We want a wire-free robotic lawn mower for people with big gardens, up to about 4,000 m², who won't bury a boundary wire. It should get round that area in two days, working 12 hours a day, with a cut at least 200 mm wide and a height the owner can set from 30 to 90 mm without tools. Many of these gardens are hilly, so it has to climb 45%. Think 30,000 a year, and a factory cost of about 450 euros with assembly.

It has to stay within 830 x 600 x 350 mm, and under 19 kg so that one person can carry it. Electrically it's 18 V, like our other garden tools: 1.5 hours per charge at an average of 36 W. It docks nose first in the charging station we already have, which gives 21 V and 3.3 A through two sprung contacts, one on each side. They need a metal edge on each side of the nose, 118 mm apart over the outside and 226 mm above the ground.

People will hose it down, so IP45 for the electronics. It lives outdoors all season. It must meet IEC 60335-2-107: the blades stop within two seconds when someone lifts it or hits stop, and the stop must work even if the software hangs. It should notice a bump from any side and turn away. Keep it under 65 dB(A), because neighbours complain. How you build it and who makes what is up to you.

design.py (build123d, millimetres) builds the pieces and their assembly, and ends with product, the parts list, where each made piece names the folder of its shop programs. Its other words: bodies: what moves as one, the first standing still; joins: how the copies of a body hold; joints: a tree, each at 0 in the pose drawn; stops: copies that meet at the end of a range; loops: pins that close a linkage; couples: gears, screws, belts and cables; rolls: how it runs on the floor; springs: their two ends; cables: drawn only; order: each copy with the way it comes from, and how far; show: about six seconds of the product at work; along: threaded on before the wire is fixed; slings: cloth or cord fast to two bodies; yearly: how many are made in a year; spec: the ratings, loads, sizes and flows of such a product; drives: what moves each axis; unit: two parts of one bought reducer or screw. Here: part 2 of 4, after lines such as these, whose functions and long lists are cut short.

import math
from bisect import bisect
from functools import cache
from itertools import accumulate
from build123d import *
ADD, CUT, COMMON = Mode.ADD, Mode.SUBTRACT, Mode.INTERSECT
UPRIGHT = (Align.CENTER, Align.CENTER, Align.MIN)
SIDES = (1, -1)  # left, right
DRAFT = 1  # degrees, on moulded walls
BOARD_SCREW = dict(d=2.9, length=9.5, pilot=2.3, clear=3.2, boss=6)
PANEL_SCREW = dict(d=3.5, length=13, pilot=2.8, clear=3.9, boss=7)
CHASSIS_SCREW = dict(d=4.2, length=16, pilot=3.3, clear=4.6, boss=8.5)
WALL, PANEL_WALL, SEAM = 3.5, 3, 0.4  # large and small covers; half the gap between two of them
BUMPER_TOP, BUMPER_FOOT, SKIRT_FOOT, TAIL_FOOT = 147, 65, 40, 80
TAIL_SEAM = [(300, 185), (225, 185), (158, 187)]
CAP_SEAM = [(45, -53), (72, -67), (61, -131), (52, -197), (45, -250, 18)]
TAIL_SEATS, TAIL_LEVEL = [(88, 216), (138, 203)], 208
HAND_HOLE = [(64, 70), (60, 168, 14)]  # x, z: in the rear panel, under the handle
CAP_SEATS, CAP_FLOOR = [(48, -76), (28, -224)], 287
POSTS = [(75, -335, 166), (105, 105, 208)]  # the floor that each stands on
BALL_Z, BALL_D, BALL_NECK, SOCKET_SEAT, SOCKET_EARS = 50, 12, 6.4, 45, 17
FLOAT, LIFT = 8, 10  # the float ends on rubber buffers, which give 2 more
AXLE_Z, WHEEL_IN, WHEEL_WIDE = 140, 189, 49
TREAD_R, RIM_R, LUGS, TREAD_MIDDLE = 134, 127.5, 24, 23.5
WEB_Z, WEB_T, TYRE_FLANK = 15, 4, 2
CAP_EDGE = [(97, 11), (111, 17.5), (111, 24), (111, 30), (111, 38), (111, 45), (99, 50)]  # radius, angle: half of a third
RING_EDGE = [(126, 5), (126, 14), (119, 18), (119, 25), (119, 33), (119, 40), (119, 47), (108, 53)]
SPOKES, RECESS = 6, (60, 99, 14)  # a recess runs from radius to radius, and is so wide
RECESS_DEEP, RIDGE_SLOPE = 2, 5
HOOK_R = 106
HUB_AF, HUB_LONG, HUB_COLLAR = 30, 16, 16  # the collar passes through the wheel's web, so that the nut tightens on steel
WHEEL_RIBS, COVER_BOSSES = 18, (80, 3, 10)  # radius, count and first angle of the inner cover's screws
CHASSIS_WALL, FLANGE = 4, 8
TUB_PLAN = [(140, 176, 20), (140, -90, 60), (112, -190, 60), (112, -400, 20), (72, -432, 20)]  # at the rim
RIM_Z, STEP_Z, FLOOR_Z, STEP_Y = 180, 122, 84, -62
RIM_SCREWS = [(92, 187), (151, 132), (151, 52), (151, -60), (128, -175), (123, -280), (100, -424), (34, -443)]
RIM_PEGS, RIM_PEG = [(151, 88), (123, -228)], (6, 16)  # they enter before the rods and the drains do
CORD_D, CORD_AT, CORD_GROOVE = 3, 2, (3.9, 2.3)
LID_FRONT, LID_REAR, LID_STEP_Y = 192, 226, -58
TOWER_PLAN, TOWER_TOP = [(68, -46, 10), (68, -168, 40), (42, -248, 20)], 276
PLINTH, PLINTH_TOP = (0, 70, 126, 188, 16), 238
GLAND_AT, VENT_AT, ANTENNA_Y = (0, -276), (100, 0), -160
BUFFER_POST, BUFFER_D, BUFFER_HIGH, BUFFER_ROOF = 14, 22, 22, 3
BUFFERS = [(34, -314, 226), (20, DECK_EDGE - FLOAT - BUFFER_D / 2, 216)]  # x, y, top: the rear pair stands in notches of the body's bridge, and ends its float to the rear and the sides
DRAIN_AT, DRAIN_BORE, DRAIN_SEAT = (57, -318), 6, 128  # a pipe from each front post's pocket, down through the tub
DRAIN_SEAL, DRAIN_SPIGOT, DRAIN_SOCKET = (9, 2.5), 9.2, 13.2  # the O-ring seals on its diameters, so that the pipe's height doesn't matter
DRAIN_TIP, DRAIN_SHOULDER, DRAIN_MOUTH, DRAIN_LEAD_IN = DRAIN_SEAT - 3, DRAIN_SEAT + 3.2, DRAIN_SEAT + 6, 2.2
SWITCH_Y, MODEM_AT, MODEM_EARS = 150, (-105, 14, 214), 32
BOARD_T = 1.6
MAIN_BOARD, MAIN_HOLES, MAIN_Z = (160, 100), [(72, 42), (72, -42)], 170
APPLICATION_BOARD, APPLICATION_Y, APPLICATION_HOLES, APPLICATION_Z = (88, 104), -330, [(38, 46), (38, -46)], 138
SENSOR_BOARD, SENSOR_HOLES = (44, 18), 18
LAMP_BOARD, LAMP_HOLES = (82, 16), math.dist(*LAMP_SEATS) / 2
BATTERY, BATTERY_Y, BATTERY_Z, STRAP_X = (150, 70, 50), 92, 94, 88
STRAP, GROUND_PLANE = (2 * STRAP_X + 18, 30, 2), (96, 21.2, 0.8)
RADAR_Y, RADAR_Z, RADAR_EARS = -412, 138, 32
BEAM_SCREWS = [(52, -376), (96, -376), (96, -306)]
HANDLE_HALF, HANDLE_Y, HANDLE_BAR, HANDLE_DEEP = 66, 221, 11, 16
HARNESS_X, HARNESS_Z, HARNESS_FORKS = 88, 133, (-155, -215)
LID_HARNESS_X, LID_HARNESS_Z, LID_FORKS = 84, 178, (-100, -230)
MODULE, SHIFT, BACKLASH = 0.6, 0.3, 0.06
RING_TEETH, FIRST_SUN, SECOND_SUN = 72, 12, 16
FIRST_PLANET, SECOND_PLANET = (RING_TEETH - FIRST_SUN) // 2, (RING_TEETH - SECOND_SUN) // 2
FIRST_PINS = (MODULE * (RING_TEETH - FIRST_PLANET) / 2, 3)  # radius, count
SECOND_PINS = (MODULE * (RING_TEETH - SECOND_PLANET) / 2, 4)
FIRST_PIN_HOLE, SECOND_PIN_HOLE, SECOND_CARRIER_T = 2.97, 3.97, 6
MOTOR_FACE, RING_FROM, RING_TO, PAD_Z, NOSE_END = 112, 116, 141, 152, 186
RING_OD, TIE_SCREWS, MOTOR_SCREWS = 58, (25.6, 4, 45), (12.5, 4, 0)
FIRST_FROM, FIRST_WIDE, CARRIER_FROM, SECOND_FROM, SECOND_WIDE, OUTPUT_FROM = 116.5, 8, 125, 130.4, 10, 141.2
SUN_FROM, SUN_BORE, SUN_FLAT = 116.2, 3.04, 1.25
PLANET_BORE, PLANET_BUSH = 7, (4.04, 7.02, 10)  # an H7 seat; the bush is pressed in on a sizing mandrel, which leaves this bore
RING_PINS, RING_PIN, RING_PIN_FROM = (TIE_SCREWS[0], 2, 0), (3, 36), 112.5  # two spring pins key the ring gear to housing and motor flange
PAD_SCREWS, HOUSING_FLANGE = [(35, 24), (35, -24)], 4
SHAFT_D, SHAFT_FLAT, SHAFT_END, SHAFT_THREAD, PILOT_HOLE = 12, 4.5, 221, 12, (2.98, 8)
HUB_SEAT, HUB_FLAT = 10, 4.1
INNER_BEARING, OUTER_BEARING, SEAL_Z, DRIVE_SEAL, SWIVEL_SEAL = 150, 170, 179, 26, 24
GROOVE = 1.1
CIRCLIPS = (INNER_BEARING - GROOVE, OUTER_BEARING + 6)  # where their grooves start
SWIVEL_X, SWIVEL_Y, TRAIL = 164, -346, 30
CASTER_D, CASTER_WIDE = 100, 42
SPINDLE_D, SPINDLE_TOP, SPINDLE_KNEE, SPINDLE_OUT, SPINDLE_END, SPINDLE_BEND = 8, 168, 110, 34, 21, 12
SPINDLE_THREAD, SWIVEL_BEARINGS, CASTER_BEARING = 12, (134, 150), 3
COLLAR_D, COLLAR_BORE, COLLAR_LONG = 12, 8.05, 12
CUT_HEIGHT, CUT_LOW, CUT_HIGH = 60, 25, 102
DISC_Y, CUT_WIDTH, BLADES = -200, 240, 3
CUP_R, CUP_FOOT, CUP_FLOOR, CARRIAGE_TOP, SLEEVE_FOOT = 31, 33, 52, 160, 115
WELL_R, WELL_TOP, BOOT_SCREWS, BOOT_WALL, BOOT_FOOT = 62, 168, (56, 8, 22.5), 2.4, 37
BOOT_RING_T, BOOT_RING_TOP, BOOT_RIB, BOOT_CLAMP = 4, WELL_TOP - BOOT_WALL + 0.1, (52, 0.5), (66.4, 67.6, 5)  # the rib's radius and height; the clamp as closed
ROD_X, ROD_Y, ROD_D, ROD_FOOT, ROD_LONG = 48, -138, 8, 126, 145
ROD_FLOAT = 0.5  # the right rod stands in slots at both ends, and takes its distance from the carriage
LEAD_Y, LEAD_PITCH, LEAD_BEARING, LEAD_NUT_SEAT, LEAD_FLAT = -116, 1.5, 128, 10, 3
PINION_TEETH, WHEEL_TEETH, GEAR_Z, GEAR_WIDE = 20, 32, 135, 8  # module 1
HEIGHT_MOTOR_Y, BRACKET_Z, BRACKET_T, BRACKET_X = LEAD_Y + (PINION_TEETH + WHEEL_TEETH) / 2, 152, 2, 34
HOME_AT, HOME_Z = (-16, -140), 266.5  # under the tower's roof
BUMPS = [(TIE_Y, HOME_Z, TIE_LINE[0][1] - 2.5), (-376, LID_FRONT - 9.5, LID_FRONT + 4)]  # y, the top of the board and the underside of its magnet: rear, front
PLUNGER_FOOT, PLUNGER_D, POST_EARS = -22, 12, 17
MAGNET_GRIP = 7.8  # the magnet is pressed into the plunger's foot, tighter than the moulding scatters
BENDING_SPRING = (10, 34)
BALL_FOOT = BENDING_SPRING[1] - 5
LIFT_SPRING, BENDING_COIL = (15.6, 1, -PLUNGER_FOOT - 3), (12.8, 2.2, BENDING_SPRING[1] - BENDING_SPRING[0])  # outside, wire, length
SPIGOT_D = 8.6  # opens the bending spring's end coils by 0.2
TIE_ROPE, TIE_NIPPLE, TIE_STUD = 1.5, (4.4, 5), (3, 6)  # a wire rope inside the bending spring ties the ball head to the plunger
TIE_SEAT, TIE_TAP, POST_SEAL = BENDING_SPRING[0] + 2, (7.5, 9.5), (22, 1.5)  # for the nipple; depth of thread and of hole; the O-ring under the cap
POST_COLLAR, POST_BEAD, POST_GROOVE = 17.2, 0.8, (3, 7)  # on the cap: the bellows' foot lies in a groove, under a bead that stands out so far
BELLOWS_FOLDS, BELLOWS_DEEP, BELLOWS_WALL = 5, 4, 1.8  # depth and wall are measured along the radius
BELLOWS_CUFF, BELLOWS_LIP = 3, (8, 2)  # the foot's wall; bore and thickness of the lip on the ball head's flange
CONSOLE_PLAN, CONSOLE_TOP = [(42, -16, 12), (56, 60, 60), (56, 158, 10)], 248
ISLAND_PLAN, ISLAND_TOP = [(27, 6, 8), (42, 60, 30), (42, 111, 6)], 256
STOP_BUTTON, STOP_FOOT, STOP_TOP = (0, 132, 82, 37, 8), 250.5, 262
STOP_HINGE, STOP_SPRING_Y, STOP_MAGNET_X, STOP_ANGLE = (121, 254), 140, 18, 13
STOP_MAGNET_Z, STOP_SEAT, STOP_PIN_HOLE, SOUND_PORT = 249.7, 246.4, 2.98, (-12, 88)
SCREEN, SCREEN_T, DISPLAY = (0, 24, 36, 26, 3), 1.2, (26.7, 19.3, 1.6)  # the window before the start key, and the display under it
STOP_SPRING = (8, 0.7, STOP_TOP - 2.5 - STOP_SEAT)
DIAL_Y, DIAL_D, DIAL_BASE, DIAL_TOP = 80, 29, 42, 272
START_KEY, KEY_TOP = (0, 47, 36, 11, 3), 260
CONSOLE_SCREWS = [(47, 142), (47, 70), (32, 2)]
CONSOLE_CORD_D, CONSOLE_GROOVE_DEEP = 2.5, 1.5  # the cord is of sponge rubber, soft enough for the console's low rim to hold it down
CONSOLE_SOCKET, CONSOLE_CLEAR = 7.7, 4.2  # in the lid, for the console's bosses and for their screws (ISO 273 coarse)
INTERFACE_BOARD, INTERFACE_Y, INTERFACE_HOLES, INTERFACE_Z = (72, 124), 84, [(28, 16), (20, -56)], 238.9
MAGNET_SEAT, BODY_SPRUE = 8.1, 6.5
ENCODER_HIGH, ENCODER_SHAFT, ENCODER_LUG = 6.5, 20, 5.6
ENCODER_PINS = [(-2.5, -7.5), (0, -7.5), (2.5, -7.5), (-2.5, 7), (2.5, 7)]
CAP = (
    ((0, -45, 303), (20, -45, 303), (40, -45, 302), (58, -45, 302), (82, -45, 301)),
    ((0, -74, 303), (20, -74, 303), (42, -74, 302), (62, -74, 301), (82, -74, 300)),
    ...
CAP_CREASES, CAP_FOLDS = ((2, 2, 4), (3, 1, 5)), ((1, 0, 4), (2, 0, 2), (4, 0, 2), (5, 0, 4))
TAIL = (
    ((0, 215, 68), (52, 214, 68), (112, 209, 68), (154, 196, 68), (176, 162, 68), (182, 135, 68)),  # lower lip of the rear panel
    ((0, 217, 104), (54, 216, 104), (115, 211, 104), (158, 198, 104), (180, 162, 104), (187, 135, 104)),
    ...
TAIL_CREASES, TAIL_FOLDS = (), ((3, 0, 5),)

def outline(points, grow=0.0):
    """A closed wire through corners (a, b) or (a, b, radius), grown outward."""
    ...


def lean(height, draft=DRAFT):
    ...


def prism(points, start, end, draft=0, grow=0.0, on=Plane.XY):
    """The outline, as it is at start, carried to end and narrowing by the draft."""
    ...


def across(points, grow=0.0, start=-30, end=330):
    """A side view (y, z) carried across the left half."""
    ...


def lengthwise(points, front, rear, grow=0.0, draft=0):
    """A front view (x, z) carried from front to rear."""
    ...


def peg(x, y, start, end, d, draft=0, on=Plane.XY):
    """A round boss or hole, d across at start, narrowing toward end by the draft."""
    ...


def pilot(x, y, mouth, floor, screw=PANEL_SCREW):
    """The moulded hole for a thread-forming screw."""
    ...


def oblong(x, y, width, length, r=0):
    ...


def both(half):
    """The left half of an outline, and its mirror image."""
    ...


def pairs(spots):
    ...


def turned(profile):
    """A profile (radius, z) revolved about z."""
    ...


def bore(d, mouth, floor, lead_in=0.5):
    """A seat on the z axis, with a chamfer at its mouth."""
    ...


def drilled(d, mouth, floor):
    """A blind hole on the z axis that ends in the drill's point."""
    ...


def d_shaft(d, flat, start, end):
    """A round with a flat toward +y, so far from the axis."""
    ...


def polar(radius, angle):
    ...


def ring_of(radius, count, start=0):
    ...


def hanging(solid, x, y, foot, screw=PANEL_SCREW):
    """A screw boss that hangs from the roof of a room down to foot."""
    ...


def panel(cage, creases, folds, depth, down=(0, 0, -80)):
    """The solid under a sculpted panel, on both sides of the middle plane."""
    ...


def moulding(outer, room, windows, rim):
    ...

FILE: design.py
@cache
def cap_forms():
    outer, inner = (panel(CAP, CAP_CREASES, CAP_FOLDS, depth, (0, 0, -60 - depth)) for depth in (0, PANEL_WALL - 0.5))
    with BuildPart() as room:
        add(inner, clean=False)
        add([hanging(inner, x, y, CAP_FLOOR) for x, y in pairs(CAP_SEATS)], mode=CUT, clean=False)
    with BuildPart() as rim:
        add(prism(oblong(0, -150, 220, 280), 200, 340))
        add(prism(both(CAP_SEAM), 270, 350, grow=-SEAM), mode=CUT)
    return outer, room.part, [], rim.part


@cache
def make_antenna_cap():
    return moulding(*cap_forms())


@cache
def rear_panel_forms():
    outer, inner = (panel(TAIL, TAIL_CREASES, TAIL_FOLDS, depth, (0, -120, 0)) for depth in (0, PANEL_WALL))
    octagons = lambda r, top, foot: [prism([(x + a, y + b) for a, b in ring_of(r, 8, 22.5)], top, foot, -DRAFT) for x, y in pairs(TAIL_SEATS)]
    towers = octagons(6.5, TAIL_LEVEL, 60)  # the screws reach the body through them
    with BuildPart() as room:
        add(inner, clean=False)
        add(towers, mode=CUT, clean=False)
    with BuildPart() as form:
        add(outer, clean=False)
        add(octagons(6.5, TAIL_LEVEL, 175), clean=False)
    with BuildPart() as rim:
        add(across([*TAIL_SEAM, (60, 190), (60, 260), (300, 260)], 2 * SEAM, -260, 260))
        add(across([(161.5, 220), (148, 40), (0, 40), (0, 220)], 0, -260, 260))
        add(towers, mode=CUT)
    with BuildPart() as outside:
        add([prism(oblong(0, 180, 520, 240), 40, TAIL_FOOT), lengthwise(both(HAND_HOLE), 190, 260)])
        add(octagons(4.2, TAIL_LEVEL - PANEL_WALL, 70))
        add([peg(x, y, TAIL_LEVEL - 4, TAIL_LEVEL, PANEL_SCREW["clear"]) for x, y in pairs(TAIL_SEATS)])
    return form.part, room.part, [outside.part], rim.part


@cache
def make_rear_panel():
    return moulding(*rear_panel_forms())


# ---------------------------------------------------------------- drive wheels


def threefold(edge, radius=2):
    """The outline that half of a third makes, all round."""
    third = [*edge, *((r, 120 - a) for r, a in edge[::-1])]
    return [(*polar(r, 90 - a - turn), radius) for turn in (0, 120, 240) for r, a in third]


def spokes(shape):
    return [shape.rotate(Axis.Z, k * 360 / SPOKES) for k in range(SPOKES)]


def wheel_blank():
    """Rim and pale ring, before they are hollowed."""
    with BuildPart() as blank:
        add([peg(0, 0, 0, WHEEL_WIDE - TYRE_FLANK, 2 * RIM_R, 0.5), prism(threefold(RING_EDGE), WHEEL_WIDE - TYRE_FLANK, WHEEL_WIDE, 2)])
    return blank.part


@cache
def make_wheel():
    face, seat = WHEEL_WIDE, WHEEL_WIDE - 3
    with BuildPart() as hollow:  # the open inner side
        add(peg(0, 0, 0, face - 4.3, 2 * (RIM_R - 3.2), DRAFT))
        add(prism(threefold(CAP_EDGE, 0), WEB_Z, face, -DRAFT, grow=1.2), mode=CUT)
        add([prism(oblong(72, 0, 120, 2), 2, face, -0.5).rotate(Axis.Z, (k + 0.5) * 360 / WHEEL_RIBS) for k in range(WHEEL_RIBS)], mode=CUT)
        add(prism(ring_of(HUB_AF / 3 ** 0.5, 6), 0, WEB_Z, -DRAFT, grow=3.5), mode=CUT)
        add([peg(x, y, 2, WEB_Z, PANEL_SCREW["boss"], -0.5) for x, y in ring_of(*COVER_BOSSES)], mode=CUT)
        add([pilot(x, y, 2, WEB_Z) for x, y in ring_of(*COVER_BOSSES)])
    with BuildPart() as wheel:
        add(wheel_blank())
        add(hollow.part, mode=CUT)
        add(prism(threefold(CAP_EDGE), face, seat, 2, grow=0.4), mode=CUT)  # the cap lies on this step
        add(prism(threefold(CAP_EDGE, 0), seat, WEB_Z + WEB_T, DRAFT, grow=-1.7), mode=CUT)
        add(prism(ring_of(HUB_AF / 3 ** 0.5, 6), 0, WEB_Z, 0.5, grow=0.14), mode=CUT)  # for the hub
        add(peg(0, 0, 0, face, HUB_COLLAR + 0.2), mode=CUT)
        add(spokes(prism(oblong(HOOK_R - 2, 0, 4.2, 12), WEB_Z - 0.5, WEB_Z + WEB_T, -3)), mode=CUT)  # for the cap's hooks
    return wheel.part


@cache
def make_tyre():
    seat, middle = WHEEL_WIDE - TYRE_FLANK, TREAD_MIDDLE
    with BuildPart() as tyre:
        add(turned([(RIM_R, 0), (TREAD_R - 0.6, 0, 1), (TREAD_R, middle), (TREAD_R - 0.6, WHEEL_WIDE, 2), (100, WHEEL_WIDE), (100, seat), (RIM_R - lean(seat, 0.5), seat)]))
        add(prism(threefold(RING_EDGE), seat, WHEEL_WIDE, 2), mode=CUT)
        lug = [(-3.5, TREAD_R - 2), (3.5, TREAD_R - 2), (2.2, AXLE_Z), (-2.2, AXLE_Z)]
        add([prism(lug, middle, end, DRAFT).rotate(Axis.Z, (k + shift) * 360 / LUGS) for end, shift in ((seat - 2, 0), (1, 0.5)) for k in range(LUGS)])
    return tyre.part


def ridge_plane(inset=0.0):
    """The top of a spoke of the wheel cap, which sinks toward the hub."""
    return Plane((0, 0, WHEEL_WIDE - 9.8 - inset), Vector(1, 0, 0).rotate(Axis.Y, -RIDGE_SLOPE), Vector(0, 0, 1).rotate(Axis.Y, -RIDGE_SLOPE))


def recess_outline():
    near, far, wide = RECESS
    return oblong((near + far) / 2, 0, far - near, wide, 2)


def cap_face(inset):
    """All that lies under the wheel cap's face, or under its inside."""
    top, hub = WHEEL_WIDE - 0.5 - inset, [(*p, 24) for p in ring_of(42, 6)]
    ridge = prism([(-29, -10), (29, -10), (12, 0, 14), (-12, 0, 14)], 28, 101, on=Plane.YZ)
    with BuildPart() as face:
        add(turned([(0, 5), (120, 5), (120, top), (93, top, 8), (78, top - 6, 30), (44, top - 10, 40), (0, top - 10)]))
        add(spokes(ridge_plane(inset) * ridge))
        add(Solid.make_loft([Plane.XY.offset(top - drop) * outline(hub, -inward - inset / 2) for drop, inward in ((13, -1), (2, 4.5), (0.6, 6), (0, 8.5))], ruled=True))
        add(spokes(prism(recess_outline(), -RECESS_DEEP, 4, -12, grow=inset * 0.6 - 0.5, on=ridge_plane(inset))), mode=CUT)
    return face.part


def cap_blades():
    """The slits over the hooks' barbs."""
    return spokes(Solid.make_loft([Plane.XY.offset(z) * outline(oblong(r + t / 2, 0, t, w)) for z, r, t, w in ((WEB_Z - 0.5, HOOK_R, 2, 11), (WHEEL_WIDE + 1, HOOK_R - 0.6, 3.2, 13))], ruled=True))


@cache
def make_wheel_cap():
    hook = [(HOOK_R - 1.6, WEB_Z - 4), (HOOK_R - 0.4, WEB_Z - 4), (HOOK_R + 0.7, WEB_Z - 1.2), (HOOK_R + 0.7, WEB_Z - 0.5), (HOOK_R, WEB_Z - 0.5), (HOOK_R - 0.55, WHEEL_WIDE - 2), (HOOK_R - 2.6, WHEEL_WIDE - 2)]
    with BuildPart() as cap:
        add(cap_face(0))
        add(prism(threefold(CAP_EDGE), 20, WHEEL_WIDE), mode=COMMON)
        add(cap_face(2.5), mode=CUT)
        add(spokes(lengthwise(hook, -6, 6) & prism(oblong(HOOK_R, 0, 20, 9), WEB_Z - 4, WHEEL_WIDE, -0.5)))
        add(cap_blades(), mode=CUT)
    return cap.part


def make_cap_insert():
    with BuildPart() as insert:
        add(prism(recess_outline(), 0, RECESS_DEEP, 3, grow=-0.6))
    return insert.part


def make_inner_cover():
    with BuildPart() as cover:
        add(turned([(24, -0.5), (123.3, -0.5), (123.4, 2), (24, 2)]))
        add([peg(x, y, -1, 2, PANEL_SCREW["clear"]) for x, y in ring_of(*COVER_BOSSES)], mode=CUT)
    return cover.part


# ---------------------------------------------------------------- chassis


def side_plane(side):
    """z runs along the axle, out to that side."""
    return Plane((0, 0, AXLE_Z), (0, side, 0), (side, 0, 0))


def boss(x, y, top, root, screw, deep=None):
    """A screw boss from its seat to its root, and its pilot hole."""
    way = math.copysign(1, root - top)
    return peg(x, y, top, root + way, screw["boss"], -0.5), pilot(x, y, top, top + way * deep if deep else root, screw)


def flange(start, end):
    """The rim that tub and lid share, with its ears."""
    with BuildPart() as rim:
        add(prism(both(TUB_PLAN), start, end, 2, grow=FLANGE))
        add([peg(x, y, start, end, 14, 2) for x, y in pairs(RIM_SCREWS + RIM_PEGS)])
    return rim.part


def tub_form(inset):
    with BuildPart() as form:
        add(prism(both(TUB_PLAN), RIM_Z, FLOOR_Z + inset, DRAFT, grow=-inset))
        add(across([(STEP_Y, STEP_Z, 4), (STEP_Y + 2, 60), (-500, 60), (-500, STEP_Z)], inset, -200, 200), mode=CUT)
        add(peg(0, DISC_Y, STEP_Z, WELL_TOP + inset, 2 * (WELL_R + inset), DRAFT), mode=CUT)
        add([peg(x, y, seat - 18 + inset, FLOOR_Z - 1, 7 + 1.5 * inset, -DRAFT) for x, y, seat, _ in tub_towers()], mode=CUT)
    return form.part


def tub_towers():
    """Hollow towers under the main board and the battery strap."""
    return pairs([*((x, y, MAIN_Z, BOARD_SCREW) for x, y in MAIN_HOLES), (STRAP_X, BATTERY_Y, BATTERY_Z + BATTERY[2], CHASSIS_SCREW)])

def drive_pad():
    """The collar and the four bosses that take a wheel drive."""
    with BuildPart() as pad:
        add(peg(0, 0, PAD_Z, 137.5, 69, -DRAFT))
        add([peg(x, y, PAD_Z, 137.5, CHASSIS_SCREW["boss"] + 1, -DRAFT) for x, y in pairs(PAD_SCREWS)])
    return pad.part


def drive_holes():
    return [peg(0, 0, PAD_Z, 132, 60.6, 0.5), *(pilot(x, y, PAD_Z, PAD_Z - 13, CHASSIS_SCREW) for x, y in pairs(PAD_SCREWS))]


def handle():
    """A channel that is open below; it runs into the tub's rear wall, and two gussets carry it down that wall."""
    wall, foot = TUB_PLAN[0][1], RIM_Z - HANDLE_DEEP
    plan = both([(HANDLE_HALF, wall - 20), (HANDLE_HALF - 4, HANDLE_Y, 14)])
    slope = across([(wall - 3, foot + 1), (wall + 26, foot + 1), (wall - 1.5, foot - 40), (wall - 3, foot - 40)], 0, -100, 100)
    with BuildPart() as grip:
        add(prism(plan, RIM_Z, foot, DRAFT))
        add(prism(plan, RIM_Z - CHASSIS_WALL, foot, -DRAFT, grow=-3.2), mode=CUT)
        add(prism(plan, RIM_Z - 1, foot, DRAFT, grow=3.2 - HANDLE_BAR))
        add(prism(plan, RIM_Z, foot, -DRAFT, grow=-HANDLE_BAR), mode=CUT)
        add([prism(oblong(s * (HANDLE_HALF - HANDLE_BAR / 2 - 1.5), wall + 12, 3.4, 30), RIM_Z - 1, foot - 40, 0.5) & slope.fuse(prism(oblong(0, wall + 11.5, 200, 29), foot, RIM_Z)) for s in SIDES])
        add(prism(oblong(0, wall - 22, 200, 40), foot - 41, RIM_Z), mode=CUT)
    return grip.part


def slot(x, y, d, mouth, floor, lead_in):
    """A seat in which a rod can shift along x."""
    ring = lambda z, grow: Plane.XY.offset(z) * outline(oblong(x, y, d + 2 * ROD_FLOAT, d, d / 2 - 0.2), grow)
    return Solid.make_loft([ring(mouth, lead_in), ring(mouth + math.copysign(lead_in, floor - mouth), 0), ring(floor, -0.03)], ruled=True)


def fork(x, y, root, cable_z, d):
    """A clip for a cable that runs along y."""
    way = math.copysign(1, cable_z - root)
    tip = cable_z + way * (d + 1)
    return prism(oblong(x, y, d + 7, 2.4), tip, root - way, -DRAFT) - prism(oblong(x, y, d + 0.1, 6), cable_z - way * (d / 2 + 0.2), tip, -0.6)


@cache
def make_tub():
    floor, step = FLOOR_Z + CHASSIS_WALL, STEP_Z + CHASSIS_WALL
    seats = [boss(x, y, seat, seat - 15, screw) for x, y, seat, screw in tub_towers()]
    seats += [boss(x, APPLICATION_Y + y, APPLICATION_Z, step, BOARD_SCREW) for x, y in pairs(APPLICATION_HOLES)]
    seats += [boss(s * RADAR_EARS, RADAR_Y, RADAR_Z, step, PANEL_SCREW) for s in SIDES]
    seats += [boss(s * BRACKET_X, HEIGHT_MOTOR_Y + 7, BRACKET_Z, step, CHASSIS_SCREW) for s in SIDES]
    width, length, _ = BATTERY
    with BuildPart() as tub:
        add([tub_form(0), flange(RIM_Z, RIM_Z - CHASSIS_WALL)])
        add(handle())
        add([peg(x, y, RIM_Z - 1, RIM_Z - 16, CHASSIS_SCREW["boss"] + 0.5, DRAFT) for x, y in pairs(RIM_SCREWS)])
        add([side_plane(s) * drive_pad() for s in SIDES])
        add(tub_form(CHASSIS_WALL), mode=CUT)
        add([side_plane(s) * hole for s in SIDES for hole in drive_holes()], mode=CUT)
        add(prism(both(TUB_PLAN), RIM_Z, RIM_Z - CORD_GROOVE[1], grow=CORD_AT + CORD_GROOVE[0] / 2) - prism(both(TUB_PLAN), RIM_Z, RIM_Z - 3, grow=CORD_AT - CORD_GROOVE[0] / 2), mode=CUT)
        add([pilot(x, y, RIM_Z, RIM_Z - 13.5, CHASSIS_SCREW) for x, y in pairs(RIM_SCREWS)], mode=CUT)
        add([peg(x, y, RIM_Z, RIM_Z - CHASSIS_WALL, RIM_PEG[0] + 0.2) for x, y in pairs(RIM_PEGS)], mode=CUT)
        add(prism(oblong(0, BATTERY_Y, width + 6, length + 6, 8), floor + 22, floor - 1, -DRAFT))  # battery cradle
        add(prism(oblong(0, BATTERY_Y, width + 0.6, length + 0.6, 5), floor, floor + 22, -DRAFT), mode=CUT)
        add([prism(oblong(x, BATTERY_Y, 2.4, length + 3), BATTERY_Z, floor - 1, -DRAFT) for x in (-55, 0, 55)])
        ribs = [prism(oblong(x, y, span, 2.4), floor + 14, floor - 1, -0.5) for x, y, span in ((0, -20, 274), (0, 20, 274), *pairs([(78, 148, 116)]))]
        ribs += [prism(oblong(x, 57.5, 2.4, 229), floor + 14, floor - 1, -0.5) for x in (-112, 112)]
        ribs += [prism(oblong(0, y, 218, 2.4), step + 7, step - 1, -0.5) for y in (-273, -396)] + [prism(oblong(x, -334, 2.4, 124), step + 7, step - 1, -0.5) for x in (-20, 20)]
        add(ribs)
        add([peg(0, SWITCH_Y, FLOOR_Z, floor, 19.3), peg(0, SWITCH_Y, FLOOR_Z, FLOOR_Z + 0.8, 21.3)], mode=CUT)  # for the main switch and its O-ring
        add(peg(0, HEIGHT_MOTOR_Y, GEAR_Z - 0.5, step - 1, 10.4, -DRAFT) - peg(0, HEIGHT_MOTOR_Y, GEAR_Z, step, 7, DRAFT))  # keeps the pinion on its shaft
        add([fork(x, y, step, HARNESS_Z, 6) for x, y in pairs([(HARNESS_X, y) for y in HARNESS_FORKS])])
        for x, y in pairs([DRAIN_AT]):  # the lid's drain pipes seal on O-rings here
            add(peg(x, y, DRAIN_MOUTH, step - 1, 18, -DRAFT))
            add([peg(x, y, DRAIN_MOUTH, DRAIN_SEAT, DRAIN_SOCKET), peg(x, y, STEP_Z, DRAIN_SEAT, DRAIN_SPIGOT + 1.2, DRAFT)], mode=CUT)
            add(peg(x, y, DRAIN_MOUTH - DRAIN_LEAD_IN, DRAIN_MOUTH, DRAIN_SOCKET, -20), mode=CUT)
        add([shape for shape, _ in seats])
        add([hole for _, hole in seats], mode=CUT)
        for x, y, seat, deep, screw in [*((x, y, STEP_Z, 13.5, CHASSIS_SCREW) for x, y in pairs(BEAM_SCREWS)), *((x, DISC_Y + y, WELL_TOP, 8, PANEL_SCREW) for x, y in ring_of(*BOOT_SCREWS))]:
            add(peg(x, y, seat + deep + 2.5, seat + 1, screw["boss"], -DRAFT))  # blind, from outside
            add(pilot(x, y, seat, seat + deep, screw), mode=CUT)
        add(peg(0, DISC_Y, WELL_TOP, WELL_TOP + CHASSIS_WALL, 2 * CUP_R + 10, 2), mode=CUT)
        add(Pos(0, DISC_Y, WELL_TOP) * turned([(BOOT_RIB[0] + a, b * BOOT_RIB[1]) for a, b in ((-0.9, 0), (-0.4, -1), (0.4, -1), (0.9, 0))]))  # presses into the boot's flange
        add([peg(s * ROD_X, ROD_Y, CUT_LOW + SLEEVE_FOOT, step - 1, 14, -DRAFT) for s in SIDES] + [peg(0, LEAD_Y, LEAD_BEARING + 5, step - 1, 22, -DRAFT)])
        add([Pos(ROD_X, ROD_Y) * bore(ROD_D - 0.04, CUT_LOW + SLEEVE_FOOT, ROD_FOOT), slot(-ROD_X, ROD_Y, ROD_D + 0.1, CUT_LOW + SLEEVE_FOOT, ROD_FOOT, 0.5)], mode=CUT)
        add([Pos(0, LEAD_Y) * bore(15.96, LEAD_BEARING + 5, LEAD_BEARING), peg(0, LEAD_Y, LEAD_BEARING, step, 12)], mode=CUT)
    return tub.part


def post_pocket(x, y, outward=0):
    return oblong(x + math.copysign(outward / 2, x), y, 46 + outward, 50, 8)


def lid_form(inset):
    with BuildPart() as form:
        add(prism(both(TUB_PLAN), RIM_Z, LID_REAR - inset, 2, grow=-inset))
        add(across([(LID_STEP_Y - 2, LID_FRONT, 4), (LID_STEP_Y, 260), (-500, 260), (-500, LID_FRONT)], inset, -200, 200), mode=CUT)
        add(prism(both(TOWER_PLAN), LID_FRONT - 6, TOWER_TOP - inset, 2, grow=-inset))
        add(prism(oblong(*PLINTH), LID_REAR - 6, PLINTH_TOP - inset, 2, grow=-inset - 1))
        add([prism(post_pocket(x, y, 50), z - inset, 240, -2, grow=inset) for x, y, z in pairs(POSTS[1:])], mode=CUT)
    return form.part


def buffer_post(x, y, top):
    """The hollow post of a rubber buffer, with gussets under the rubber if there is room; and its core."""
    top, foot = top - BUFFER_ROOF, top - BUFFER_HIGH - 0.5
    cone = Pos(x, y) * turned([(0, LID_FRONT - 1), (18, LID_FRONT - 1), (9, foot), (0, foot)])
    gussets = [prism(oblong(x, y, *size), foot, LID_FRONT - 1, -DRAFT) & cone for size in ((40, 2.6), (2.6, 40)) if foot > LID_FRONT + 5]
    return [peg(x, y, top, LID_FRONT - 1, BUFFER_POST, -0.5), *gussets], peg(x, y, top - 3, LID_FRONT - CHASSIS_WALL, BUFFER_POST - 6, -0.6)


@cache
def make_lid():
    ceiling, well = TOWER_TOP - CHASSIS_WALL, PLUNGER_FOOT
    seats = [boss(x + s * SENSOR_HOLES, y, z + well - 2.5, z - CHASSIS_WALL, BOARD_SCREW) for x, y, z in pairs(POSTS) for s in SIDES]
    seats += [boss(MODEM_AT[0], MODEM_AT[1] + s * MODEM_EARS, MODEM_AT[2], LID_REAR - CHASSIS_WALL, BOARD_SCREW) for s in SIDES]
    buffers = [buffer_post(*spot) for spot in pairs(BUFFERS)]
    with BuildPart() as lid:
        add([lid_form(0), flange(RIM_Z, RIM_Z + CHASSIS_WALL)])
        add(lid_form(CHASSIS_WALL), mode=CUT)
        add([prism(post_pocket(x, y), z - CHASSIS_WALL, LID_FRONT - 1, -2, grow=CHASSIS_WALL) for x, y, z in pairs(POSTS[:1])])
        add([prism(post_pocket(x, y), z, 240, -2) for x, y, z in pairs(POSTS[:1])], mode=CUT)
        add([prism(oblong(0, y, width, 2.4), top - CHASSIS_WALL - 7, top - 1, -0.5) for y, width, top in ((-262, 218, LID_FRONT), (-394, 218, LID_FRONT), (-34, 270, LID_REAR))])
        add([peg(x, y, RIM_Z, RIM_Z + CHASSIS_WALL, CHASSIS_SCREW["clear"]) for x, y in pairs(RIM_SCREWS)], mode=CUT)
        add([peg(x, y, RIM_Z, RIM_Z - RIM_PEG[1], RIM_PEG[0], 3) for x, y in pairs(RIM_PEGS)])
        for x, y, z in pairs(POSTS):  # a well for each plunger, an O-ring at its mouth and a sensor board under it
            add([peg(x, y, z + well - 2, z - 1, 26.6, -DRAFT), *(peg(x, y + s * POST_EARS, z - 13, z - 1, PANEL_SCREW["boss"], -DRAFT) for s in SIDES)])
            add([peg(x, y, z + well, z, 21.6, -0.5), peg(x, y, z, z - 1.15, 25.6), *(pilot(x, y + s * POST_EARS, z, z - 11) for s in SIDES)], mode=CUT)
        add([shape for shape, _ in seats] + [shape for shapes, _ in buffers for shape in shapes])
        add([hole for _, hole in seats + buffers], mode=CUT)
        for x, y in pairs([DRAIN_AT]):
            add([peg(x, y, DRAIN_SHOULDER, POSTS[0][2] - 1, 11.4, -0.5), peg(x, y, DRAIN_TIP + DRAIN_LEAD_IN, DRAIN_SHOULDER, DRAIN_SPIGOT, -0.5)])
            add(peg(x, y, DRAIN_TIP + DRAIN_LEAD_IN, DRAIN_TIP, DRAIN_SPIGOT, 15))
            add(peg(x, y, DRAIN_TIP, POSTS[0][2], DRAIN_BORE, -0.6), mode=CUT)
        add([fork(x, y, LID_FRONT - CHASSIS_WALL, LID_HARNESS_Z, 3) for x, y in [*pairs([(LID_HARNESS_X, y) for y in LID_FORKS]), *((LID_HARNESS_X + 12, y) for y in LID_FORKS[1:])]])
        top = CUT_HIGH + CARRIAGE_TOP
        add([peg(x, y, top, ceiling + 1, d, -DRAFT) for x, y, d in ((ROD_X, ROD_Y, 14), (-ROD_X, ROD_Y, 14), (0, LEAD_Y, 11))])
        add([Pos(x, y) * bore(d, top, ROD_FOOT + ROD_LONG + 0.5, 1) for x, y, d in ((ROD_X, ROD_Y, ROD_D + 0.1), (0, LEAD_Y, 5.2))], mode=CUT)
        add(slot(-ROD_X, ROD_Y, ROD_D + 0.1, top, ROD_FOOT + ROD_LONG + 0.5, 1), mode=CUT)
        add([peg(x, y, z, z + 6.5, BOARD_SCREW["boss"], -DRAFT) for x, y, z in tower_holes()])
        add([pilot(x, y, z, z + 8.6, BOARD_SCREW) for x, y, z in tower_holes()], mode=CUT)
        add(peg(0, ANTENNA_Y, TOWER_TOP, TOWER_TOP - 0.75, GROUND_PLANE[1]) - peg(0, ANTENNA_Y, TOWER_TOP, TOWER_TOP - 0.75, 15.8), mode=CUT)  # for the antenna's O-ring
        add([peg(x, y, z, z - CHASSIS_WALL, 12.3) for x, y, z in ((*GLAND_AT, LID_FRONT), (*VENT_AT, LID_REAR), (0, ANTENNA_Y, TOWER_TOP))], mode=CUT)
        add(prism(oblong(0, INTERFACE_Y, INTERFACE_BOARD[0] + 6, INTERFACE_BOARD[1] + 6, 4), PLINTH_TOP - 5, PLINTH_TOP, -2), mode=CUT)
        add(prism(both(CONSOLE_PLAN), PLINTH_TOP, PLINTH_TOP - CONSOLE_GROOVE_DEEP, grow=-0.2) - prism(both(CONSOLE_PLAN), PLINTH_TOP, PLINTH_TOP - 2, grow=-2.8), mode=CUT)  # for the console's cord
        add([peg(x, y, PLINTH_TOP - 6, PLINTH_TOP - 1, 10, -2) for x, y in pairs(CONSOLE_SCREWS)])
        add([hole for x, y in pairs(CONSOLE_SCREWS) for hole in (peg(x, y, PLINTH_TOP - 2.5, PLINTH_TOP, CONSOLE_SOCKET), peg(x, y, PLINTH_TOP - 6, PLINTH_TOP, CONSOLE_CLEAR))], mode=CUT)
    return lid.part


def tower_holes():
    """The screw seats of the home board and the two bump boards."""
    return [(x + s * SENSOR_HOLES, y, z) for x, y, z in ((*HOME_AT, HOME_Z), *((0, y, z) for y, z, _ in BUMPS)) for s in SIDES]


def make_buffer():
    with BuildPart() as buffer:
        add(turned([(0, 0), (BUFFER_D / 2, 0, 2), (BUFFER_D / 2, -BUFFER_HIGH), (BUFFER_POST / 2 + 0.7, -BUFFER_HIGH), (BUFFER_POST / 2, 1 - BUFFER_HIGH), (BUFFER_POST / 2 - 0.2, -BUFFER_ROOF), (0, -BUFFER_ROOF)]))
    return buffer.part


def make_cord(plan, grow, d):
    """Sealing cord, laid round an outline."""
    path = outline(both(plan), grow)
    with BuildPart() as cord:
        with BuildSketch(Plane(path @ 0, z_dir=path % 0)):
            Circle(d / 2)
        sweep(path=path)
    return cord.part


def make_battery_strap():
    with BuildPart() as strap:
        with BuildSketch():
            RectangleRounded(*STRAP[:2], 4)
            with Locations((STRAP_X, 0), (-STRAP_X, 0)):
                Circle(CHASSIS_SCREW["clear"] / 2, mode=CUT)
        extrude(amount=STRAP[2])
    return strap.part


def make_ground_plane():
    d, hole, thickness = GROUND_PLANE
    with BuildPart() as plane:
        with BuildSketch():
            Circle(d / 2)
            Circle(hole / 2, mode=CUT)
        extrude(amount=thickness)
    return plane.part


def make_board(size, holes):
    with BuildPart() as board:
        with BuildSketch():
            RectangleRounded(*size, 2)
            with Locations(*holes):
                Circle(BOARD_SCREW["clear"] / 2, mode=CUT)
        extrude(amount=BOARD_T)
    return board.part


def make_main_board():
    return make_board(MAIN_BOARD, pairs(MAIN_HOLES))


def make_application_board():
    return make_board(APPLICATION_BOARD, pairs(APPLICATION_HOLES))


def make_sensor_board():
    return make_board(SENSOR_BOARD, pairs([(SENSOR_HOLES, 0)]))


def make_bump_board():
    return make_sensor_board()


def make_lamp_board():
    return make_board(LAMP_BOARD, pairs([(LAMP_HOLES, 0)]))


def make_interface_board():
    with BuildPart() as board:
        add(make_board(INTERFACE_BOARD, pairs(INTERFACE_HOLES)))
        with BuildSketch(Pos(0, DIAL_Y - INTERFACE_Y)):
            with Locations(*ENCODER_PINS):
                Circle(0.5)
            with Locations(*pairs([(ENCODER_LUG, 0)])):
                SlotOverall(2.8, 1.5, rotation=90)
        extrude(amount=BOARD_T, mode=CUT)
    return board.part


# ---------------------------------------------------------------- posts


def make_plunger():
    foot, (top, _), r = PLUNGER_FOOT, BENDING_SPRING, PLUNGER_D / 2
    with BuildPart() as plunger:
        add(turned([(MAGNET_GRIP / 2, foot + 0.4), (MAGNET_GRIP / 2 + 0.3, foot), (10.4, foot), (10.35, foot + 3), (r + 0.05, foot + 3), (r - 0.22, top), (SPIGOT_D / 2, top), (SPIGOT_D / 2, top + 4), (3.6, top + 5), (1.6, top + 5),
                    (1.6, TIE_SEAT), (2.4, TIE_SEAT), (2.9, foot + 3), (MAGNET_GRIP / 2, foot + 3)]))
    return plunger.part


def make_post_cap():
    stop, r, (floor, under) = PLUNGER_FOOT + 3 + LIFT, POST_COLLAR / 2, POST_GROOVE
    with BuildPart() as cap:
        add(prism(both([(4, -POST_EARS - 5, 3), (15, 0, 14), (4, POST_EARS + 5, 3)]), 0, floor))
        add([turned([(0, floor), (r, floor), (r, under), (r + POST_BEAD, under), (r + POST_BEAD, under + 0.6), (r - 0.2, 9), (0, 9)]), peg(0, 0, 0, stop, 21.6, DRAFT)])
        add([peg(0, 0, 0, stop, 17, -DRAFT), peg(0, 0, 0, 9, PLUNGER_D + 0.45, 0.6)], mode=CUT)
        add([peg(0, s * POST_EARS, 0, 3, PANEL_SCREW["clear"]) for s in SIDES], mode=CUT)
    return cap.part


def make_coil(outer, wire, length):
    with BuildPart() as coil:
        with BuildSketch():
            Circle(outer / 2)
            Circle(outer / 2 - wire, mode=CUT)
        extrude(amount=length)
    return coil.part


def make_lift_spring():
    return make_coil(*LIFT_SPRING)


def make_bending_spring():
    return make_coil(*BENDING_COIL)


def ball_profile():
    """Radius and z of spigot, flange and neck; a cone of 45 degrees leads into the ball."""
    seat, (r, z) = BENDING_SPRING[1], polar(BALL_D / 2, -45)
    return [(3.6, BALL_FOOT), (SPIGOT_D / 2, seat - 4), (SPIGOT_D / 2, seat), (7, seat), (7, seat + 2.5), (BALL_NECK / 2, seat + 2.5), (BALL_NECK / 2, BALL_Z + z - r + BALL_NECK / 2), (r, BALL_Z + z)]


def make_ball_head():
    profile = ball_profile()
    with BuildPart() as head:
        with BuildSketch(Plane.XZ):
            with BuildLine():
                Polyline((0, BALL_Z + BALL_D / 2), (0, BALL_FOOT), *profile)
                ThreePointArc(profile[-1], (BALL_D / 2, BALL_Z), (0, BALL_Z + BALL_D / 2))
            make_face()
        revolve()
        add([peg(0, 0, BALL_FOOT, BALL_FOOT + TIE_TAP[0], TIE_STUD[0]), drilled(2.5, BALL_FOOT, BALL_FOOT + TIE_TAP[1])], mode=CUT)
    return head.part


def folds(valley, crest, foot, top, count, wall):
    """The inner and the outer face of a bellows, each from the foot up."""
    inner = [((valley, crest)[k % 2], foot + (top - foot) * k / count / 2) for k in range(2 * count + 1)]
    return inner, [(r + wall, z) for r, z in inner]


def make_bellows():
    """Its foot snaps under the cap's bead and its lip lies on the ball head's flange, so that a lift draws the folds open."""
    top, grip, (floor, under), (mouth, lip) = BENDING_SPRING[1] + 2.5, POST_COLLAR / 2 - 0.2, POST_GROOVE, BELLOWS_LIP
    inner, outer = folds(grip, grip + BELLOWS_DEEP, under, top - 3.5, BELLOWS_FOLDS, BELLOWS_WALL)
    foot = [(grip + BELLOWS_CUFF, under), (grip + BELLOWS_CUFF, floor), (grip, floor), (grip, under), (POST_COLLAR / 2 + POST_BEAD, under)]
    head = [(6.8, top - 2.5), (6.8, top), (mouth / 2, top), (mouth / 2, top + lip), (9, top + lip, 1), (9, top - 2)]
    with BuildPart() as bellows:
        add(turned([*foot, *inner[1:], *head, *reversed(outer[1:])]))
    return bellows.part


def make_socket():
    with BuildPart() as socket:
        add(prism(both([(4, -SOCKET_EARS - 5, 3), (13, 0, 12), (4, SOCKET_EARS + 5, 3)]), SOCKET_SEAT - 3, SOCKET_SEAT))
        add(turned([(0, SOCKET_SEAT), (9, SOCKET_SEAT), (8.7, BALL_Z + 8.5, 7), (0, BALL_Z + 8.5)]))
        add(turned([(0, SOCKET_SEAT - 3), (7.5, SOCKET_SEAT - 3), (4.8, BALL_Z - 4.4), (4.8, BALL_Z), (0, BALL_Z)]), mode=CUT)
        with Locations((0, 0, BALL_Z)):
            Sphere(BALL_D / 2, mode=CUT)
        add([peg(0, s * SOCKET_EARS, SOCKET_SEAT - 3, SOCKET_SEAT, PANEL_SCREW["clear"]) for s in SIDES], mode=CUT)
    return socket.part


# ---------------------------------------------------------------- console


def stop_well(inset):
    """The hollow under the stop button. The magnets' bosses land flat on its slope, and it drains to the rear"""
    (y, z), angle = STOP_HINGE, math.radians(STOP_ANGLE)
    floor = lambda run: z - (z - STOP_MAGNET_Z) / math.cos(angle) - run * math.tan(angle)
    slope = across([(y + 2, floor(2)), (y + 30, floor(30)), (y + 60, floor(30)), (y + 60, STOP_TOP), (y + 2, STOP_TOP)], inset, -60, 60)
    return slope & prism(oblong(0, y + 30, STOP_BUTTON[2] + 1.6, 80), PLINTH_TOP - 1, STOP_TOP + 5, -2, grow=inset)


def console_form(inset):
    with BuildPart() as form:
        add(prism(both(CONSOLE_PLAN), PLINTH_TOP, CONSOLE_TOP - inset, 2, grow=-inset * 1.2))
        add(prism(both(ISLAND_PLAN), CONSOLE_TOP - inset, ISLAND_TOP - inset, 20, grow=-inset * 0.7))
        add(stop_well(inset), mode=CUT)
    return form.part


def hinge_holes(d, start, end=45):
    return [peg(*STOP_HINGE, s * start, s * end, d, on=Plane.YZ) for s in SIDES]


@cache
def make_console():
    board, roof = INTERFACE_Z + BOARD_T, ISLAND_TOP - 2.5
    seats = [boss(x, y, PLINTH_TOP - 2.5, CONSOLE_TOP - 2.5, PANEL_SCREW, 10.6) for x, y in pairs(CONSOLE_SCREWS)]
    seats += [boss(x, INTERFACE_Y + y, board, roof, BOARD_SCREW) for x, y in pairs(INTERFACE_HOLES)]
    with BuildPart() as console:
        add(console_form(0))
        add(console_form(2.5), mode=CUT)
        add([shape for shape, _ in seats] + [peg(0, DIAL_Y, board + ENCODER_HIGH, roof + 1, 12.6, -DRAFT)])
        add([hole for _, hole in seats] + [peg(0, DIAL_Y, ISLAND_TOP, board, 7.2, -DRAFT)], mode=CUT)
        add([peg(0, DIAL_Y, board + ENCODER_HIGH, board + ENCODER_HIGH + 0.8, 9.6), peg(*SOUND_PORT, roof, ISLAND_TOP, 3)], mode=CUT)  # O-ring seat and sound port
        add(prism(oblong(*START_KEY), roof, ISLAND_TOP, grow=0.3), mode=CUT)
        add([prism(oblong(*SCREEN), ISLAND_TOP - SCREEN_T, ISLAND_TOP, grow=0.1), prism(display_outline(), roof, ISLAND_TOP, grow=0.2)], mode=CUT)
        add([prism(oblong(s * 33.5, STOP_HINGE[0], 4.4, 8, 1), CONSOLE_TOP, STOP_HINGE[1] + 3.5, DRAFT) for s in SIDES])  # hinge lugs
        add(hinge_holes(STOP_PIN_HOLE, 30.5), mode=CUT)
        add([peg(0, STOP_SPRING_Y, STOP_SEAT, STOP_SEAT - 2.8, 9, -2), peg(0, STOP_SPRING_Y, STOP_SEAT, STOP_SEAT + 3, 6, 6) - peg(0, STOP_SPRING_Y, STOP_SEAT, STOP_SEAT + 3, 2.6)])
    return console.part


def display_outline():
    return oblong(*SCREEN[:2], *DISPLAY[:2])


def make_screen():
    with BuildPart() as screen:
        with BuildSketch():
            RectangleRounded(*SCREEN[2:])
        extrude(amount=SCREEN_T)
    return screen.part


@cache
def make_stop_button():
    plan, roof = oblong(*STOP_BUTTON), STOP_TOP - 2.5
    with BuildPart() as button:
        add(Solid.make_loft([Plane.XY.offset(z) * outline(plan, grow) for z, grow in ((STOP_FOOT, 0), (STOP_TOP - 3, -0.3), (STOP_TOP - 0.9, -1.2), (STOP_TOP, -3.2))], ruled=True))
        add(prism(plan, STOP_FOOT, roof, 2, grow=-2.5), mode=CUT)
        add(prism(oblong(0, STOP_BUTTON[1] - STOP_BUTTON[3] / 2 + 1.25, 40, 2), STOP_FOOT, CONSOLE_TOP))  # the foot that ends its way up
        add([peg(s * STOP_MAGNET_X, STOP_SPRING_Y, STOP_MAGNET_Z, roof, 11.4, -DRAFT) for s in SIDES] + [peg(0, STOP_SPRING_Y, roof, roof - 3, 6, 6)])
        add([peg(s * STOP_MAGNET_X, STOP_SPRING_Y, STOP_MAGNET_Z, *hole) for s in SIDES for hole in ((STOP_MAGNET_Z + 3.1, MAGNET_SEAT), (roof, 7, 2))] + [peg(0, STOP_SPRING_Y, roof, roof - 3, 2.6)], mode=CUT)
        add(hinge_holes(3.2, 37.5), mode=CUT)
    return button.part


def make_stop_spring():
    return make_coil(*STOP_SPRING)


@cache
def make_dial():
    foot, shaft_top = ISLAND_TOP + 1, INTERFACE_Z + BOARD_T + ENCODER_HIGH + ENCODER_SHAFT
    with BuildPart() as dial:
        add(turned([(0, foot), (DIAL_BASE / 2, foot), (DIAL_BASE / 2 - 0.2, foot + 2), (DIAL_D / 2 + 1, foot + 4.5), (DIAL_D / 2, DIAL_TOP, 2), (0, DIAL_TOP)]))
        add([lengthwise([(14, foot + 2), (DIAL_BASE / 2 - 1.5, foot + 2), (DIAL_D / 2 + 1.8, DIAL_TOP - 4, 2), (14, DIAL_TOP - 3)], -1.5, 1.5).rotate(Axis.Z, 45 * k)
             & prism(oblong(17, 0, 12, 2.8), foot, DIAL_TOP, 2).rotate(Axis.Z, 45 * k) for k in range(8)])  # grip ribs
        add(turned([(5, foot), (16, foot), (DIAL_D / 2 - 1.2, foot + 2.5), (DIAL_D / 2 - 2.2, DIAL_TOP - 2.5), (5.3, DIAL_TOP - 2.5)]), mode=CUT)
        add([d_shaft(5.96, 1.48, foot, shaft_top), peg(0, 0, foot, foot + 3.5, 6.8, 5), peg(0, 0, shaft_top, DIAL_TOP - 2.5, 2.8, 5)], mode=CUT)
    return dial.part


def make_start_key():
    plan, board, roof = oblong(0, 0, *START_KEY[2:]), INTERFACE_Z + BOARD_T, ISLAND_TOP - 2.5
    with BuildPart() as key:
        add([prism(plan, roof, board, -DRAFT, grow=4), prism(plan, roof, KEY_TOP, 3)])
        add([prism(plan, roof - 1.2, board, -DRAFT, grow=2), prism(plan, roof - 1.2, KEY_TOP - 2.5, 3, grow=-2)], mode=CUT)
        add(peg(0, 0, KEY_TOP - 2, board + 5.5, 4.4, DRAFT))
    return key.part


# ---------------------------------------------------------------- wheel drives


def toothed(module, teeth, shift=0.0, addendum=1.0, dedendum=1.25, thinner=BACKLASH):
    """The outline of involute teeth of 20 degrees, the first of them on x."""
    pitch, angle = module * teeth / 2, math.radians(20)
    base, tip, root = pitch * math.cos(angle), pitch + module * (addendum + shift), pitch - module * (dedendum - shift)
    involute = lambda a: math.tan(a) - a
    half = lambda r: math.degrees((module * (math.pi / 2 + 2 * shift * math.tan(angle)) - thinner) / (2 * pitch) + involute(angle) - involute(math.acos(min(base / r, 1))))
    start, edges = max(base, root), []
    radii = (start, (start + tip) / 2, tip)
    for a in (k * 360 / teeth for k in range(teeth)):
        rising, falling = [polar(r, a - half(r)) for r in radii], [polar(r, a + half(r)) for r in radii[::-1]]
        foot, heel, following = polar(root, a - half(root)), polar(root, a + half(root)), polar(root, a + 360 / teeth - half(root))
        edges += [Edge.make_three_point_arc(*rising), Edge.make_line(rising[2], falling[0]), Edge.make_three_point_arc(*falling), Edge.make_line(heel, following)]
        if root < base:
            edges += [Edge.make_line(foot, rising[0]), Edge.make_line(falling[2], heel)]
    return Face(Wire(edges))


def gear(face, start, end):
    return Solid.extrude(face.translate((0, 0, start)), (0, 0, end - start))


def ring_teeth():
    return toothed(MODULE, RING_TEETH, -SHIFT, 1.25, 0.85, -BACKLASH)

@cache
def make_ring_gear():
    with BuildPart() as ring:
        with BuildSketch(Plane.XY.offset(RING_FROM)):
            Circle(RING_OD / 2)
            add(ring_teeth(), mode=CUT)
            with PolarLocations(*TIE_SCREWS):
                Circle(BOARD_SCREW["clear"] / 2, mode=CUT)
            with PolarLocations(*RING_PINS):
                Circle(RING_PIN[0] / 2, mode=CUT)
        extrude(amount=RING_TO - RING_FROM)
    return ring.part


def make_sun_pinion():
    with BuildPart() as pinion:
        with BuildSketch(Plane.XY.offset(SUN_FROM)):
            add(toothed(MODULE, FIRST_SUN, SHIFT).rotate(Axis.Z, 180 / FIRST_SUN))
        extrude(amount=FIRST_FROM + FIRST_WIDE - SUN_FROM)
        add(d_shaft(SUN_BORE, SUN_FLAT + 0.02, SUN_FROM, FIRST_FROM + FIRST_WIDE), mode=CUT)
    return pinion.part


def make_planet(teeth, width, bore_d):
    with BuildPart() as planet:
        with BuildSketch():
            add(toothed(MODULE, teeth, -SHIFT))
            Circle(bore_d / 2, mode=CUT)
        extrude(amount=width)
    return planet.part


def make_first_planet():
    with BuildPart() as planet:
        add(make_planet(FIRST_PLANET, FIRST_WIDE, 3.15))
        add([peg(0, 0, face, face + way * 2.8, 11.6) - peg(0, 0, face, face + way * 2.8, 7) for face, way in ((0, 1), (FIRST_WIDE, -1))], mode=CUT)  # cored to a web
    return planet.part


def make_second_planet():
    return make_planet(SECOND_PLANET, SECOND_WIDE, PLANET_BORE)


def make_first_carrier():
    with BuildPart() as carrier:
        add(peg(0, 0, CARRIER_FROM, SECOND_FROM - 0.3, 33))
        add(gear(toothed(MODULE, SECOND_SUN, SHIFT).rotate(Axis.Z, 180 / SECOND_SUN), SECOND_FROM - 0.3, RING_TO - 0.1))
        add([peg(x, y, CARRIER_FROM, SECOND_FROM - 0.3, FIRST_PIN_HOLE) for x, y in ring_of(*FIRST_PINS)] + [peg(0, 0, CARRIER_FROM, RING_TO, 3.08)], mode=CUT)
    return carrier.part


def make_second_carrier():
    with BuildPart() as carrier:
        add([peg(0, 0, OUTPUT_FROM, OUTPUT_FROM + SECOND_CARRIER_T, 35), peg(0, 0, OUTPUT_FROM, CIRCLIPS[0], 15.6)])
        add([peg(x, y, OUTPUT_FROM, OUTPUT_FROM + SECOND_CARRIER_T, SECOND_PIN_HOLE) for x, y in ring_of(*SECOND_PINS)] + [d_shaft(SHAFT_D - 0.04, SHAFT_FLAT, OUTPUT_FROM, INNER_BEARING)], mode=CUT)
    return carrier.part


def make_motor_flange():
    with BuildPart() as plate:
        add([peg(0, 0, RING_FROM, MOTOR_FACE, RING_OD, DRAFT), peg(0, 0, RING_FROM, RING_FROM + 0.4, 41.6)])  # the spigot enters the ring gear
        add([peg(0, 0, MOTOR_FACE, MOTOR_FACE + 2.2, 16.1), peg(0, 0, MOTOR_FACE, RING_FROM + 1, 10)], mode=CUT)
        add([peg(x, y, MOTOR_FACE, RING_FROM, d) for spots, d in ((TIE_SCREWS, BOARD_SCREW["clear"]), (RING_PINS, RING_PIN[0] + 0.05)) for x, y in ring_of(*spots)], mode=CUT)
        add([Pos(x, y, RING_FROM + 0.3) * turned([(0, -5), (1.6, -5), (1.6, -1.76), (3.36, 0), (3.36, 1), (0, 1)]) for x, y in ring_of(*MOTOR_SCREWS)], mode=CUT)
    return plate.part


@cache
def make_gear_housing():
    back = PAD_Z + HOUSING_FLANGE
    with BuildPart() as housing:
        add(prism(both([(18, -36, 20), (41, -28, 5), (41, 28, 5), (18, 36, 20)]), PAD_Z, back, 2))
        add(turned([(19, RING_TO - 0.5), (20.8, RING_TO - 0.5), (20.8, RING_TO), (22.7, RING_TO), (22.9, PAD_Z), (18.8, PAD_Z)]))  # its spigot enters the ring gear
        add(turned([(27.4, PAD_Z - 3), (29.6, PAD_Z - 3), (30.1, PAD_Z - 2), (30.1, PAD_Z), (27.4, PAD_Z)]))  # and this one the tub
        add([peg(x, y, RING_TO, PAD_Z, 6.2, -0.5) for x, y in ring_of(*TIE_SCREWS) + ring_of(*RING_PINS)])
        add([peg(0, 0, NOSE_END, INNER_BEARING, 30.4, -0.6)] + [prism(oblong(20, 0, 12, 2.4), NOSE_END - 12, PAD_Z + 1, -DRAFT).rotate(Axis.Z, 90 * k) for k in range(4)])
        add([bore(23.96, INNER_BEARING, INNER_BEARING + 6), bore(23.96, OUTER_BEARING + 6, OUTER_BEARING), peg(0, 0, NOSE_END, OUTER_BEARING + 6, DRIVE_SEAL - 0.02, DRAFT),
             peg(0, 0, INNER_BEARING, NOSE_END, 22.2, DRAFT)], mode=CUT)
        add([pilot(x, y, RING_TO, RING_TO + 11, BOARD_SCREW) for x, y in ring_of(*TIE_SCREWS)], mode=CUT)
        add([Pos(x, y) * bore(RING_PIN[0], RING_TO, RING_TO + 8.5, 0.3) for x, y in ring_of(*RING_PINS)], mode=CUT)
        add([peg(x, y, PAD_Z, back, CHASSIS_SCREW["clear"]) for x, y in pairs(PAD_SCREWS)], mode=CUT)
        add(peg(0, 0, PAD_Z, PAD_Z + 1.55, 67.8) - peg(0, 0, PAD_Z, PAD_Z + 1.55, 62.4), mode=CUT)  # for the O-ring
    return housing.part


def output_profile():
    """Radius and z along the output shaft: two circlip grooves, the shoulder and the seat of the hub, and M8."""
    r, seat, shoulder, end = SHAFT_D / 2, HUB_SEAT / 2, WHEEL_IN + WEB_Z - HUB_LONG, WHEEL_IN + WEB_Z + WEB_T - 1
    grooves = [corner for z in CIRCLIPS for corner in ((r, z), (5.75, z), (5.75, z + GROOVE), (r, z + GROOVE))]
    return [(r - 0.5, OUTPUT_FROM), (r, OUTPUT_FROM + 0.5), *grooves, (r, shoulder - 0.4), (r - 0.1, shoulder), (seat, shoulder), (seat, end - 0.4), (seat - 0.4, end), (4, end), (4, SHAFT_END - 1), (3, SHAFT_END)]


def output_flats():
    """From, to and distance from the axis."""
    return [(OUTPUT_FROM - 1, CIRCLIPS[0] + 0.2, SHAFT_FLAT), (WHEEL_IN + WEB_Z - HUB_LONG, WHEEL_IN + WEB_Z + WEB_T, HUB_FLAT)]


def make_output_shaft():
    with BuildPart() as shaft:
        add(turned([(0, OUTPUT_FROM), *output_profile(), (0, SHAFT_END)]))
        add([prism(oblong(0, flat + 2, 14, 4), start, end) for start, end, flat in output_flats()], mode=CUT)
        add([peg(0, 0, OUTPUT_FROM, OUTPUT_FROM + PILOT_HOLE[1], PILOT_HOLE[0]), drilled(2.8, OUTPUT_FROM, OUTPUT_FROM + PILOT_HOLE[1] + 1)], mode=CUT)  # for the first carrier's pilot
    return shaft.part


def make_wheel_hub():
    with BuildPart() as hub:
        add(prism([(*p, 1) for p in ring_of(HUB_AF / 3 ** 0.5, 6)], WEB_Z - HUB_LONG, WEB_Z))
        add(peg(0, 0, WEB_Z, WEB_Z + WEB_T, HUB_COLLAR))
        add(d_shaft(HUB_SEAT + 0.08, HUB_FLAT + 0.04, WEB_Z - HUB_LONG, WEB_Z + WEB_T), mode=CUT)
    return hub.part


# ---------------------------------------------------------------- casters


def swivel_tower():
    low, high = SWIVEL_BEARINGS
    bores = [bore(21.96, high + 7, high), bore(21.96, low, low + 7, 0.9), peg(0, 0, STEP_Z - 4, low, SWIVEL_SEAL + 0.25, DRAFT), peg(0, 0, low + 7, high, 20.3, DRAFT)]
    return peg(0, 0, high + 7, STEP_Z - 3, 27.4, -DRAFT), bores


@cache
def make_caster_beam():
    plan = both([(60, -338, 20), (92, -300, 6), (110, -300, 8), (150, -329, 10), (182, -329, 16), (182, -364, 16), (108, -386, 20)])
    tower, bores = swivel_tower()
    with BuildPart() as beam:
        add(prism(plan, STEP_Z, STEP_Z - 4, 2))
        add([prism(oblong(0, y, 236, 3), STEP_Z - 3, STEP_Z - 17, DRAFT) for y in (-343, -367)] + [prism(oblong(x, -355, 2.6, 24), STEP_Z - 3, STEP_Z - 17, DRAFT) for x in (-116, -70, -24, 24, 70, 116)])
        for s in SIDES:
            slope = lengthwise([(s * 114, STEP_Z - 1), (s * 114, 130), (s * 148, 154), (s * 160, 154), (s * 160, STEP_Z - 1)], -400, -300)
            gussets = [prism(oblong(s * 134, SWIVEL_Y + y, 42, 3), STEP_Z - 1, 156, 0.5) & slope for y in (-8, 8)]
            add([Pos(s * SWIVEL_X, SWIVEL_Y) * tower, *gussets])
            add([Pos(s * SWIVEL_X, SWIVEL_Y) * hole for hole in bores], mode=CUT)
        add([peg(x, y, STEP_Z, STEP_Z - 4, CHASSIS_SCREW["clear"]) for x, y in pairs(BEAM_SCREWS)], mode=CUT)
    return beam.part


def spindle_path():
    return [(0, 0, SPINDLE_TOP), (0, 0, SPINDLE_KNEE), (SPINDLE_OUT, 0, SPINDLE_KNEE), (SPINDLE_OUT, TRAIL, CASTER_D / 2), (-SPINDLE_END, TRAIL, CASTER_D / 2)]


def make_caster_spindle():
    with BuildPart() as spindle:
        with BuildLine():
            FilletPolyline(*spindle_path(), radius=SPINDLE_BEND)
        with BuildSketch(Plane.XY.offset(SPINDLE_TOP)):
            Circle(SPINDLE_D / 2)
        sweep()
    return spindle.part


def make_spindle_collar():
    with BuildPart() as collar:
        Cylinder(COLLAR_D / 2, COLLAR_LONG, align=UPRIGHT)
        chamfer(collar.edges().filter_by(GeomType.CIRCLE), 0.5)
        Hole(COLLAR_BORE / 2)
        chamfer(collar.edges().filter_by(GeomType.CIRCLE).group_by(SortBy.RADIUS)[0], 0.4)
    return collar.part
